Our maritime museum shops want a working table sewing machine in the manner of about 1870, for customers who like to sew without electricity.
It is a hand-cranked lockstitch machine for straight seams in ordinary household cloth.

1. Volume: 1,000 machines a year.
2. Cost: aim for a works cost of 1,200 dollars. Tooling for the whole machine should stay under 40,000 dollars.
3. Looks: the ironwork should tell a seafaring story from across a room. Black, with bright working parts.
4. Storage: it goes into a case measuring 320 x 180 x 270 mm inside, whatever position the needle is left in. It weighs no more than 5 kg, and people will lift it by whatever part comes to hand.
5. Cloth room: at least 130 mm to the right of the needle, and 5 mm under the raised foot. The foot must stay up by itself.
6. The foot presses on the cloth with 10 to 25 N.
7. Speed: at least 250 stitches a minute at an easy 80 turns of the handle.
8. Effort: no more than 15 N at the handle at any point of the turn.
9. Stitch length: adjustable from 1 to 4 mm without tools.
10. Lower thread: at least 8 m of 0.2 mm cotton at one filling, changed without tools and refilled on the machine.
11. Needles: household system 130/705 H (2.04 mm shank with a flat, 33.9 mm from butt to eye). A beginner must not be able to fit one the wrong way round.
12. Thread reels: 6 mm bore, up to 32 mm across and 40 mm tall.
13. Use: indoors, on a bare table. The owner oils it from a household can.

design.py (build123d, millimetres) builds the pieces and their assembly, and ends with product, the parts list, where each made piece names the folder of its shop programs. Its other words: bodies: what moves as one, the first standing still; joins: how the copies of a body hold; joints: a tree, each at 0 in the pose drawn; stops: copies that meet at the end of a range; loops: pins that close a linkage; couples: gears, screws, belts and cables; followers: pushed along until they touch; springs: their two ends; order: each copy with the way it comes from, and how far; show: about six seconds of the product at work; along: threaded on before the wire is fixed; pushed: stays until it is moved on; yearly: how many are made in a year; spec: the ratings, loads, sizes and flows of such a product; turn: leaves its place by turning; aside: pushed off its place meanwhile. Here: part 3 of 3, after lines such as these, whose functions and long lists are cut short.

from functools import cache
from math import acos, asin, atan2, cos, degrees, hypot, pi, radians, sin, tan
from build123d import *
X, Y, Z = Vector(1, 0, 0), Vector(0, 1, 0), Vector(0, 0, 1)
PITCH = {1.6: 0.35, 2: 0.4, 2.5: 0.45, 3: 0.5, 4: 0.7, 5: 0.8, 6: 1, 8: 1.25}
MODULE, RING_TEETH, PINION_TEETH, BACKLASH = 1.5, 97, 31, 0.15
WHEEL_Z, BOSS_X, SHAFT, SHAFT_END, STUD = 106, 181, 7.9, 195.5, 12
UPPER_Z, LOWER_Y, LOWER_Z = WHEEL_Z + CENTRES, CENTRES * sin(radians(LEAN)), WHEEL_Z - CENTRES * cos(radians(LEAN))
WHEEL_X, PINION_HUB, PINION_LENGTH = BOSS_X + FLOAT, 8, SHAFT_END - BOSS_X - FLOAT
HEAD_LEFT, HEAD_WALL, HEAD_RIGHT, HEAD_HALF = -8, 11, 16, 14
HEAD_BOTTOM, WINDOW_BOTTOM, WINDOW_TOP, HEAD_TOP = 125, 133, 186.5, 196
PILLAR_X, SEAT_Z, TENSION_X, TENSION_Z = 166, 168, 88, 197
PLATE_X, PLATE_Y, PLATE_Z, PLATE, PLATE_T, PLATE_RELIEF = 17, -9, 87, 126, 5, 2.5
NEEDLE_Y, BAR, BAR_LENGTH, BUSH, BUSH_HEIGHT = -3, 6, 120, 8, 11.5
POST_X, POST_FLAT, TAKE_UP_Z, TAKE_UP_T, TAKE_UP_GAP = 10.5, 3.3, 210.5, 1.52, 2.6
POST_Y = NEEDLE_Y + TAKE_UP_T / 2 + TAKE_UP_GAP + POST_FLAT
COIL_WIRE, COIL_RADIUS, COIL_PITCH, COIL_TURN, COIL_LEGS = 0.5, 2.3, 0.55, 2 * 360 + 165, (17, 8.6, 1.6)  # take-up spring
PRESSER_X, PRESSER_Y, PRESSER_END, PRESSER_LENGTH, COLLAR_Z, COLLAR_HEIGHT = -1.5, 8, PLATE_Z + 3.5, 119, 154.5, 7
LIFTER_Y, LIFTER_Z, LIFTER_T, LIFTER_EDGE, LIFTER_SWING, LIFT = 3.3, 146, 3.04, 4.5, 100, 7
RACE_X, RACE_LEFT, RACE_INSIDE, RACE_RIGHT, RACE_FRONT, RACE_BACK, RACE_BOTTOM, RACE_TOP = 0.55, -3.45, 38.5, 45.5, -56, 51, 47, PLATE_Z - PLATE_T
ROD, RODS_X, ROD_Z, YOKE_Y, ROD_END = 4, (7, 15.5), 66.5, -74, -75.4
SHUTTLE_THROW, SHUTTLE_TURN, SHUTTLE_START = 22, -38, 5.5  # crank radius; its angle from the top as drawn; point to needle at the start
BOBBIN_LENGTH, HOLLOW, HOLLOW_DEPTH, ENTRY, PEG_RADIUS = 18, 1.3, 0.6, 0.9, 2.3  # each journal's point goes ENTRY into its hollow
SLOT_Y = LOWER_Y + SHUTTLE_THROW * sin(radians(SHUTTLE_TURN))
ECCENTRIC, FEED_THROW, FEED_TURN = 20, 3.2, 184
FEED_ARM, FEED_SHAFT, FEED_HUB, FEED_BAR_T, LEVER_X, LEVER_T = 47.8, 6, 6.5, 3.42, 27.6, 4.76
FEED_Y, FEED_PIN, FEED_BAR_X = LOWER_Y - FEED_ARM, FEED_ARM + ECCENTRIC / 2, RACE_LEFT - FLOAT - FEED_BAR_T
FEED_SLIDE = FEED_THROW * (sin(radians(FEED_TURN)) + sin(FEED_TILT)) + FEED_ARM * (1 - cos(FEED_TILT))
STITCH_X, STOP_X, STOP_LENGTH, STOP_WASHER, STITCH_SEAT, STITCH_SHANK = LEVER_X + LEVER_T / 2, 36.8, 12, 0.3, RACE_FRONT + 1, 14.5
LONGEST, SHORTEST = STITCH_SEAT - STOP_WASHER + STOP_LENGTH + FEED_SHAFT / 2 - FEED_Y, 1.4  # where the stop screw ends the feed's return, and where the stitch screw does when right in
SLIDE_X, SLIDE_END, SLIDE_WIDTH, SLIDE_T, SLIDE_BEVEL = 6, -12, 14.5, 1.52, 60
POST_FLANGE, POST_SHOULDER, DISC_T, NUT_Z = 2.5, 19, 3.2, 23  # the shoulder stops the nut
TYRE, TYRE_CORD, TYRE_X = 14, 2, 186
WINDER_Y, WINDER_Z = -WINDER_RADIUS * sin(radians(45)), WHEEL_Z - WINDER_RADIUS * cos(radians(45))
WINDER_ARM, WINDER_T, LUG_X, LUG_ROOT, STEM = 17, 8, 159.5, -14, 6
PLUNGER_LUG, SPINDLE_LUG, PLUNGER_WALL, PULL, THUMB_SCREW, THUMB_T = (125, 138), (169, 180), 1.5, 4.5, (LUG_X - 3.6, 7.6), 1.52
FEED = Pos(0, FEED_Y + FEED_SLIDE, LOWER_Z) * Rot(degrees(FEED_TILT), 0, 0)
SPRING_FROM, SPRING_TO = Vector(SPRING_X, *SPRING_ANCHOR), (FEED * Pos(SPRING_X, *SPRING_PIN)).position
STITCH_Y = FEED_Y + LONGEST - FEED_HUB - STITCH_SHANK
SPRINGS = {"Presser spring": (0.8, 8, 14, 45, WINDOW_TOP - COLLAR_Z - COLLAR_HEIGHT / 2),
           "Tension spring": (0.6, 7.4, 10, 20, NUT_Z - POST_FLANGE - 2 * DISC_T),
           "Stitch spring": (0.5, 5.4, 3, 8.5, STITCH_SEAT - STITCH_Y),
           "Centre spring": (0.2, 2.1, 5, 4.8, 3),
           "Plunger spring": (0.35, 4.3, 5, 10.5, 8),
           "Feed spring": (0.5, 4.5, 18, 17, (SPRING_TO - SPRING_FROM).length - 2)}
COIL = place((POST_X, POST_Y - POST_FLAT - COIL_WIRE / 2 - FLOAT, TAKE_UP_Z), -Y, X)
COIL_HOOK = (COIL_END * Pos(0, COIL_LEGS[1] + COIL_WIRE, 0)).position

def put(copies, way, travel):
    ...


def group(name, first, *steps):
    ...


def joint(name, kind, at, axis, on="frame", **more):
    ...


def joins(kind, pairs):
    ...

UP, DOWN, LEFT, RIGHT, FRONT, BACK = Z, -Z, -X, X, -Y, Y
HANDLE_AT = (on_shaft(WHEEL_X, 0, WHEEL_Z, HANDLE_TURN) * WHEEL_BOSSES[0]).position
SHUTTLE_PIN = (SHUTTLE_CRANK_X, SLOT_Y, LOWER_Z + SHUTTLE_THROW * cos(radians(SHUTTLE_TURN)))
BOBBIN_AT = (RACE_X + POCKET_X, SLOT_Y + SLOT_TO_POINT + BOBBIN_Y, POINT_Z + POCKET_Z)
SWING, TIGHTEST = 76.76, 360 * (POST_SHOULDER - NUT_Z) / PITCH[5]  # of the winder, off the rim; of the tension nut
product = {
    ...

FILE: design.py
    "joins": joins("press", "Needle crank-1 + Upper shaft-1, Crank pin-1 + Needle crank-1, Crank pin-2 + Shuttle crank-1, Bar bush-1 + Frame-1, Take-up post-1 + Frame-1, Spool pin-1 + Frame-1, "
                            "Collar pin-1 + Presser collar-1, Collar pin-1 + Presser bar-1, Lifter stop-1 + Face plate-1, Guide rod-1 + Rod yoke-1, Guide rod-2 + Rod yoke-1, Guide rod-1 + Race housing-1, "
                            "Guide rod-2 + Race housing-1, Feed shaft-1 + Feed bar-1, Spring pin-1 + Feed lever-1, Feed pin-1 + Feed lever-1, Spring pin-2 + Race housing-1, "
                            "Plate pin-1 + Race housing-1, Plate pin-2 + Race housing-1, Winder wheel-1 + Winder spindle-1, Shuttle ball-1 + Shuttle-1, "
                            "Rubber pad-1 + Base-1, Rubber pad-2 + Base-1, Rubber pad-3 + Base-1, Rubber pad-4 + Base-1")
    + joins("clamp", "Feed lever-1 + Feed shaft-1"),

    "joints": [
        joint("wheel", "hinge", (WHEEL_X, 0, WHEEL_Z), LEFT),
        joint("handle", "hinge", HANDLE_AT, LEFT, "wheel"),
        joint("upper", "hinge", (WHEEL_X, 0, UPPER_Z), LEFT, holds_by="hand"),
        joint("lower", "hinge", (WHEEL_X, LOWER_Y, LOWER_Z), LEFT),
        joint("needle", "slide", (0, NEEDLE_Y, HEAD_TOP), UP, range=[-3, 25]),
        joint("take-up", "hinge", (POST_X, POST_Y, TAKE_UP_Z), BACK, range=[0, 16]),
        joint("lifter", "hinge", (HEAD_LEFT, LIFTER_Y, LIFTER_Z), RIGHT, range=[0, LIFTER_SWING]),
        joint("presser", "slide", (PRESSER_X, PRESSER_Y, HEAD_TOP), UP, range=[0, LIFT]),
        joint("carrier", "slide", (RODS_X[0], SLOT_Y, ROD_Z), BACK, range=[LOWER_Y - SHUTTLE_THROW - SLOT_Y, LOWER_Y + SHUTTLE_THROW - SLOT_Y]),
        joint("shuttle", "slide", BOBBIN_AT, UP, "carrier", range=[0, 13], lifts_off=True, comes_out=True, after={"slide": 50, "lifter": LIFTER_SWING, "upper": -90 - SHUTTLE_TURN}),
        joint("bobbin", "hinge", BOBBIN_AT, BACK, "shuttle"),
        joint("feed", "turn-slide", (LEVER_X, FEED_Y + FEED_SLIDE, LOWER_Z), BACK, about=list(RIGHT), range={"slide": [LONGEST - FEED_SLIDE, FEED_THROW - FEED_SLIDE + 0.5], "turn": [-1, 8]}),
        joint("stitch", "screw", (STITCH_X, RACE_FRONT, LOWER_Z), BACK, pitch=PITCH[4], range=[0, 360 * (SHORTEST - LONGEST) / PITCH[4]],
              holds_by=["Stitch spring-1", "Stitch screw-1"], after={"upper": 450 - FEED_TURN}),
        joint("tension", "screw", (TENSION_X, 0, TENSION_Z), UP, pitch=PITCH[5], range=[TIGHTEST, 4050], comes_out=True, holds_by=["Tension spring-1", "Tension nut-1"]),
        joint("slide", "slide", (SLIDE_X, SLIDE_END, PLATE_Z), FRONT, range=[0, 50], comes_out=True, holds_by=["Slide spring-1", "Slide-1"]),
        joint("winder", "hinge", (LUG_X, WINDER_Y + WINDER_ARM, WINDER_Z), LEFT, range=[0, SWING], holds_by=["Wave washer-1", "Winder bracket-1"]),
        joint("spindle", "hinge", (TYRE_X, WINDER_Y, WINDER_Z), LEFT, "winder"),
        joint("plunger", "slide", (PLUNGER_LUG[0], WINDER_Y, WINDER_Z), LEFT, "winder", range=[0, PULL])],
    "stops": [{"joint": name, "at": at, "between": pair.split(" + ")} for name, at, pair in (
        ("lifter", 0, "Lifter-1 + Lifter stop-1"), ("lifter", LIFTER_SWING, "Lifter-1 + Lifter stop-1"), ("winder", SWING, "Tyre-1 + Gear guard-1"),
        ("tension", TIGHTEST, "Tension nut-1 + Tension post-1"), ("slide", 0, "Slide-1 + Cloth plate-1"), ("shuttle", 0, "Shuttle-1 + Carrier-1"),
        ("plunger", PULL, "Plunger-1 + Winder bracket-1"))],
    "couples": [{"follows": "wheel", "drive": "upper", "ratio": PINION_TEETH / RING_TEETH, "between": ["Handwheel-1", "Pinion-1"]},
                {"follows": "lower", "drive": "wheel", "ratio": RING_TEETH / PINION_TEETH, "between": ["Pinion-2", "Handwheel-1"]},
                {"follows": "spindle", "drive": "wheel", "between": ["Tyre-1", "Handwheel-1"], "friction": True, "crossed": True}],  # the tyre runs inside the rim
    "loops": [{"between": ["carrier", "lower"], "type": "slot", "at": list(SHUTTLE_PIN), "axis": list(LEFT), "along": list(UP)}],
    "followers": [{"joint": "needle", "between": ["Heart cam-1", "Roller-1"], "pushed": True},
                  {"joint": "take-up", "between": ["Take-up lever-1", "Needle bar-1", "Bar bush-1"], "toward": -1},
                  {"joint": "feed.slide", "between": ["Feed pin-1", "Shuttle crank-1"], "toward": -1},
                  {"joint": "feed.turn", "between": ["Feed lever-1", "Shuttle crank-1"], "toward": -1},
                  {"joint": "presser", "between": ["Presser foot-1", "Feed bar-1", "Cloth plate-1"], "toward": -1},
                  {"joint": "presser", "between": ["Collar pin-1", "Lifter-1"], "toward": -1}],
    "springs": [{"copy": "Presser spring-1", "from": ["presser", [PRESSER_X, PRESSER_Y, COLLAR_Z + COLLAR_HEIGHT / 2]], "to": ["frame", [PRESSER_X, PRESSER_Y, WINDOW_TOP]]},
                {"copy": "Tension spring-1", "from": ["frame", [TENSION_X, 0, TENSION_Z + POST_FLANGE + 2 * DISC_T]], "to": ["tension", [TENSION_X, 0, TENSION_Z + NUT_Z]]},
                {"copy": "Stitch spring-1", "from": ["stitch", [STITCH_X, STITCH_Y, LOWER_Z]], "to": ["frame", [STITCH_X, STITCH_SEAT, LOWER_Z]]},
                {"copy": "Plunger spring-1", "from": ["winder", [PLUNGER_LUG[0] + PLUNGER_WALL, WINDER_Y, WINDER_Z]],
                 "to": ["plunger", [PLUNGER_LUG[0] + PLUNGER_WALL + SPRINGS["Plunger spring"][4], WINDER_Y, WINDER_Z]]},
                {"copy": "Feed spring-1", "from": ["frame", list(SPRING_FROM)], "to": ["feed", list(SPRING_TO)]},
                {"copy": "Take-up spring-1", "from": ["frame", list((COIL * Pos(-COIL_RADIUS, -COIL_LEGS[0])).position)], "to": ["take-up", list((COIL * Pos(COIL_HOOK + Z * COIL_LEGS[2])).position)]}],
    "order": [
        {"put": ["Base-1"]}, put("Frame-1", UP, 30), put("Base screw-1, Base screw-2", DOWN, 30), put("Rubber pad-1, Rubber pad-2, Rubber pad-3, Rubber pad-4", DOWN, 10),
        group("carrier", "Carrier-1", put("Driver-1", RIGHT, 10), put("Driver screw-1, Driver screw-2, Driver screw-3", RIGHT, 12)),
        group("rods", "Rod yoke-1", put("Guide rod-1, Guide rod-2", BACK, 10)),
        group("race", "Race housing-1", put("Plate pin-1, Plate pin-2", UP, 10), put("Spring pin-2", RIGHT, 20), put("@carrier", DOWN, 50), put("@rods", FRONT, 110),
              put("Feed stop washer-1", FRONT, 15), put("Feed stop screw-1", FRONT, 15), put("Stitch spring-1", FRONT, 10), put("Stitch screw-1", FRONT, 20)),
        put("@race", LEFT, 80), put("Race shim-1", UP, 30), {"put": ["Race screw-1", "Race screw-2"], "path": [[16, 0, 0], [0, 0, 25], [0, -60, 0]]},
        group("crank", "Shuttle crank-1", put("Roller-2", LEFT, 10), put("Crank pin-2", LEFT, 10)),
        put("@crank", UP, 40), put("Lower shaft-1", RIGHT, 180), put("Set screw-1", UP, 25),
        group("lever", "Feed lever-1", put("Spring pin-1", RIGHT, 10), put("Feed pin-1", -FEED.y_axis.direction, 10)),
        group("feed", "Feed bar-1", put("Feed shaft-1", RIGHT, 10)),
        put("@lever", FEED.z_axis.direction, 40), put("@feed", LEFT, 60), put("Feed clamp screw-1", -FEED.z_axis.direction, 15), put("Feed clip-1", DOWN, 10), put("Feed spring-1", UP, 40),
        group("shuttle", "Shuttle-1", {"put": ["Bobbin-1"], "path": [[0, -ENTRY - 0.1, 0], [-12, 0, 0]]}, put("Shuttle centre-1", FRONT, 12), put("Centre spring-1", FRONT, 8), put("Shuttle ball-1", FRONT, 4),
              put("Shuttle spring-1", UP, 5), put("Shuttle screw-1", UP, 5)),
        put("@shuttle", UP, 15), {"put": ["Cloth plate-1"], "path": [[0, 0, 8], [-140, 0, 0]]}, put("Plate screw-1, Plate screw-2", UP, 15),
        put("Slide spring-1", UP, 5), put("Slide screw-1", UP, 6), put("Slide-1", FRONT, 68),
        group("upper", "Upper shaft-1", put("Needle crank-1", LEFT, 10), put("Roller-1", LEFT, 10), put("Crank pin-1", LEFT, 10)),
        put("@upper", LEFT, 210), put("Heart cam-1", LEFT, 20),
        put("Presser collar-1", LEFT, 20), put("Presser spring-1", LEFT, 20), put("Presser bar-1", UP, 110), put("Collar pin-1", LEFT, 20), put("Presser knob-1", UP, 10),
        put("Presser foot-1", BACK, 30), put("Pan screw-3", BACK, 10), put("Bar bush-1", UP, 12),
        group("needle", "Needle bar-1", put("Needle-1", DOWN, 15)),
        put("@needle", UP, 140), put("Needle screw-1", LEFT, 10), put("Set screw-2", FRONT, 10),
        group("face", "Face plate-1", put("Lifter stop-1", LEFT, 8), put("Lifter-1", LEFT, 8), put("Lifter screw-1", LEFT, 10), put("Lifter nut-1", RIGHT, 6)),
        put("@face", LEFT, 15), put("Face screw-1, Face screw-2", LEFT, 10),
        put("Take-up post-1, Thread pin-1, Spool pin-1, Tension post-1", UP, 10),
        put("Take-up spring-1", UP, 10), {"put": ["Take-up lever-1"], "path": [[0, 0, 1.2], [3.5, 0, 0], [0, 0, 40]]}, put("Take-up screw-1", FRONT, 12),
        put("Tension disc-1", UP, 35), put("Tension disc-2", UP, 35), put("Tension spring-1", UP, 35), put("Tension nut-1", UP, 15),
        put("Pinion-1, Pinion-2", RIGHT, 20), put("Pinion screw-1, Pinion screw-2", UP, 6),
        {"put": ["Gear guard-1"], "from": [0, -1, 1], "travel": 40}, put("Pan screw-1", UP, 10), put("Pan screw-2", FRONT, 10),
        group("winder", "Winder bracket-1", put("Plunger spring-1", RIGHT, 15), {"put": ["Plunger-1"], "path": [[17, 0, 0], [0, 0, 15]]},
              {"put": ["Winder spindle-1"], "path": [[-18.5, 0, 0], [0, 0, 15]], "aside": {"Plunger-1": [-PULL, 0, 0]}}, put("Plunger knob-1", LEFT, 8),
              put("Winder wheel-1", RIGHT, 12), put("Tyre-1", RIGHT, 8), put("Thumb lever-1", UP, 8), put("Pan screw-4", UP, 10)),
        put("@winder", FRONT, 40), put("Wave washer-1", LEFT, 5), put("Winder screw-1", LEFT, 14),
        group("wheel", "Handwheel-1", put("Handle-1", RIGHT, 10), put("Handle pin-1, Oil plug-1", RIGHT, 40)),
        put("@wheel", RIGHT, 30), put("Wheel stud-1", RIGHT, 50)],
    "spec": {"size": [281, 166, 229], "grams": 4800, "work": [{"drive": "upper", "by": "hand", "out": "needle", "travel": 25, "newtons": 5}]},
    "show": [{"move": {"upper": 1620}, "seconds": 5.4, "steady": True}, {"move": {"lifter": LIFTER_SWING}, "seconds": 0.8}],
}
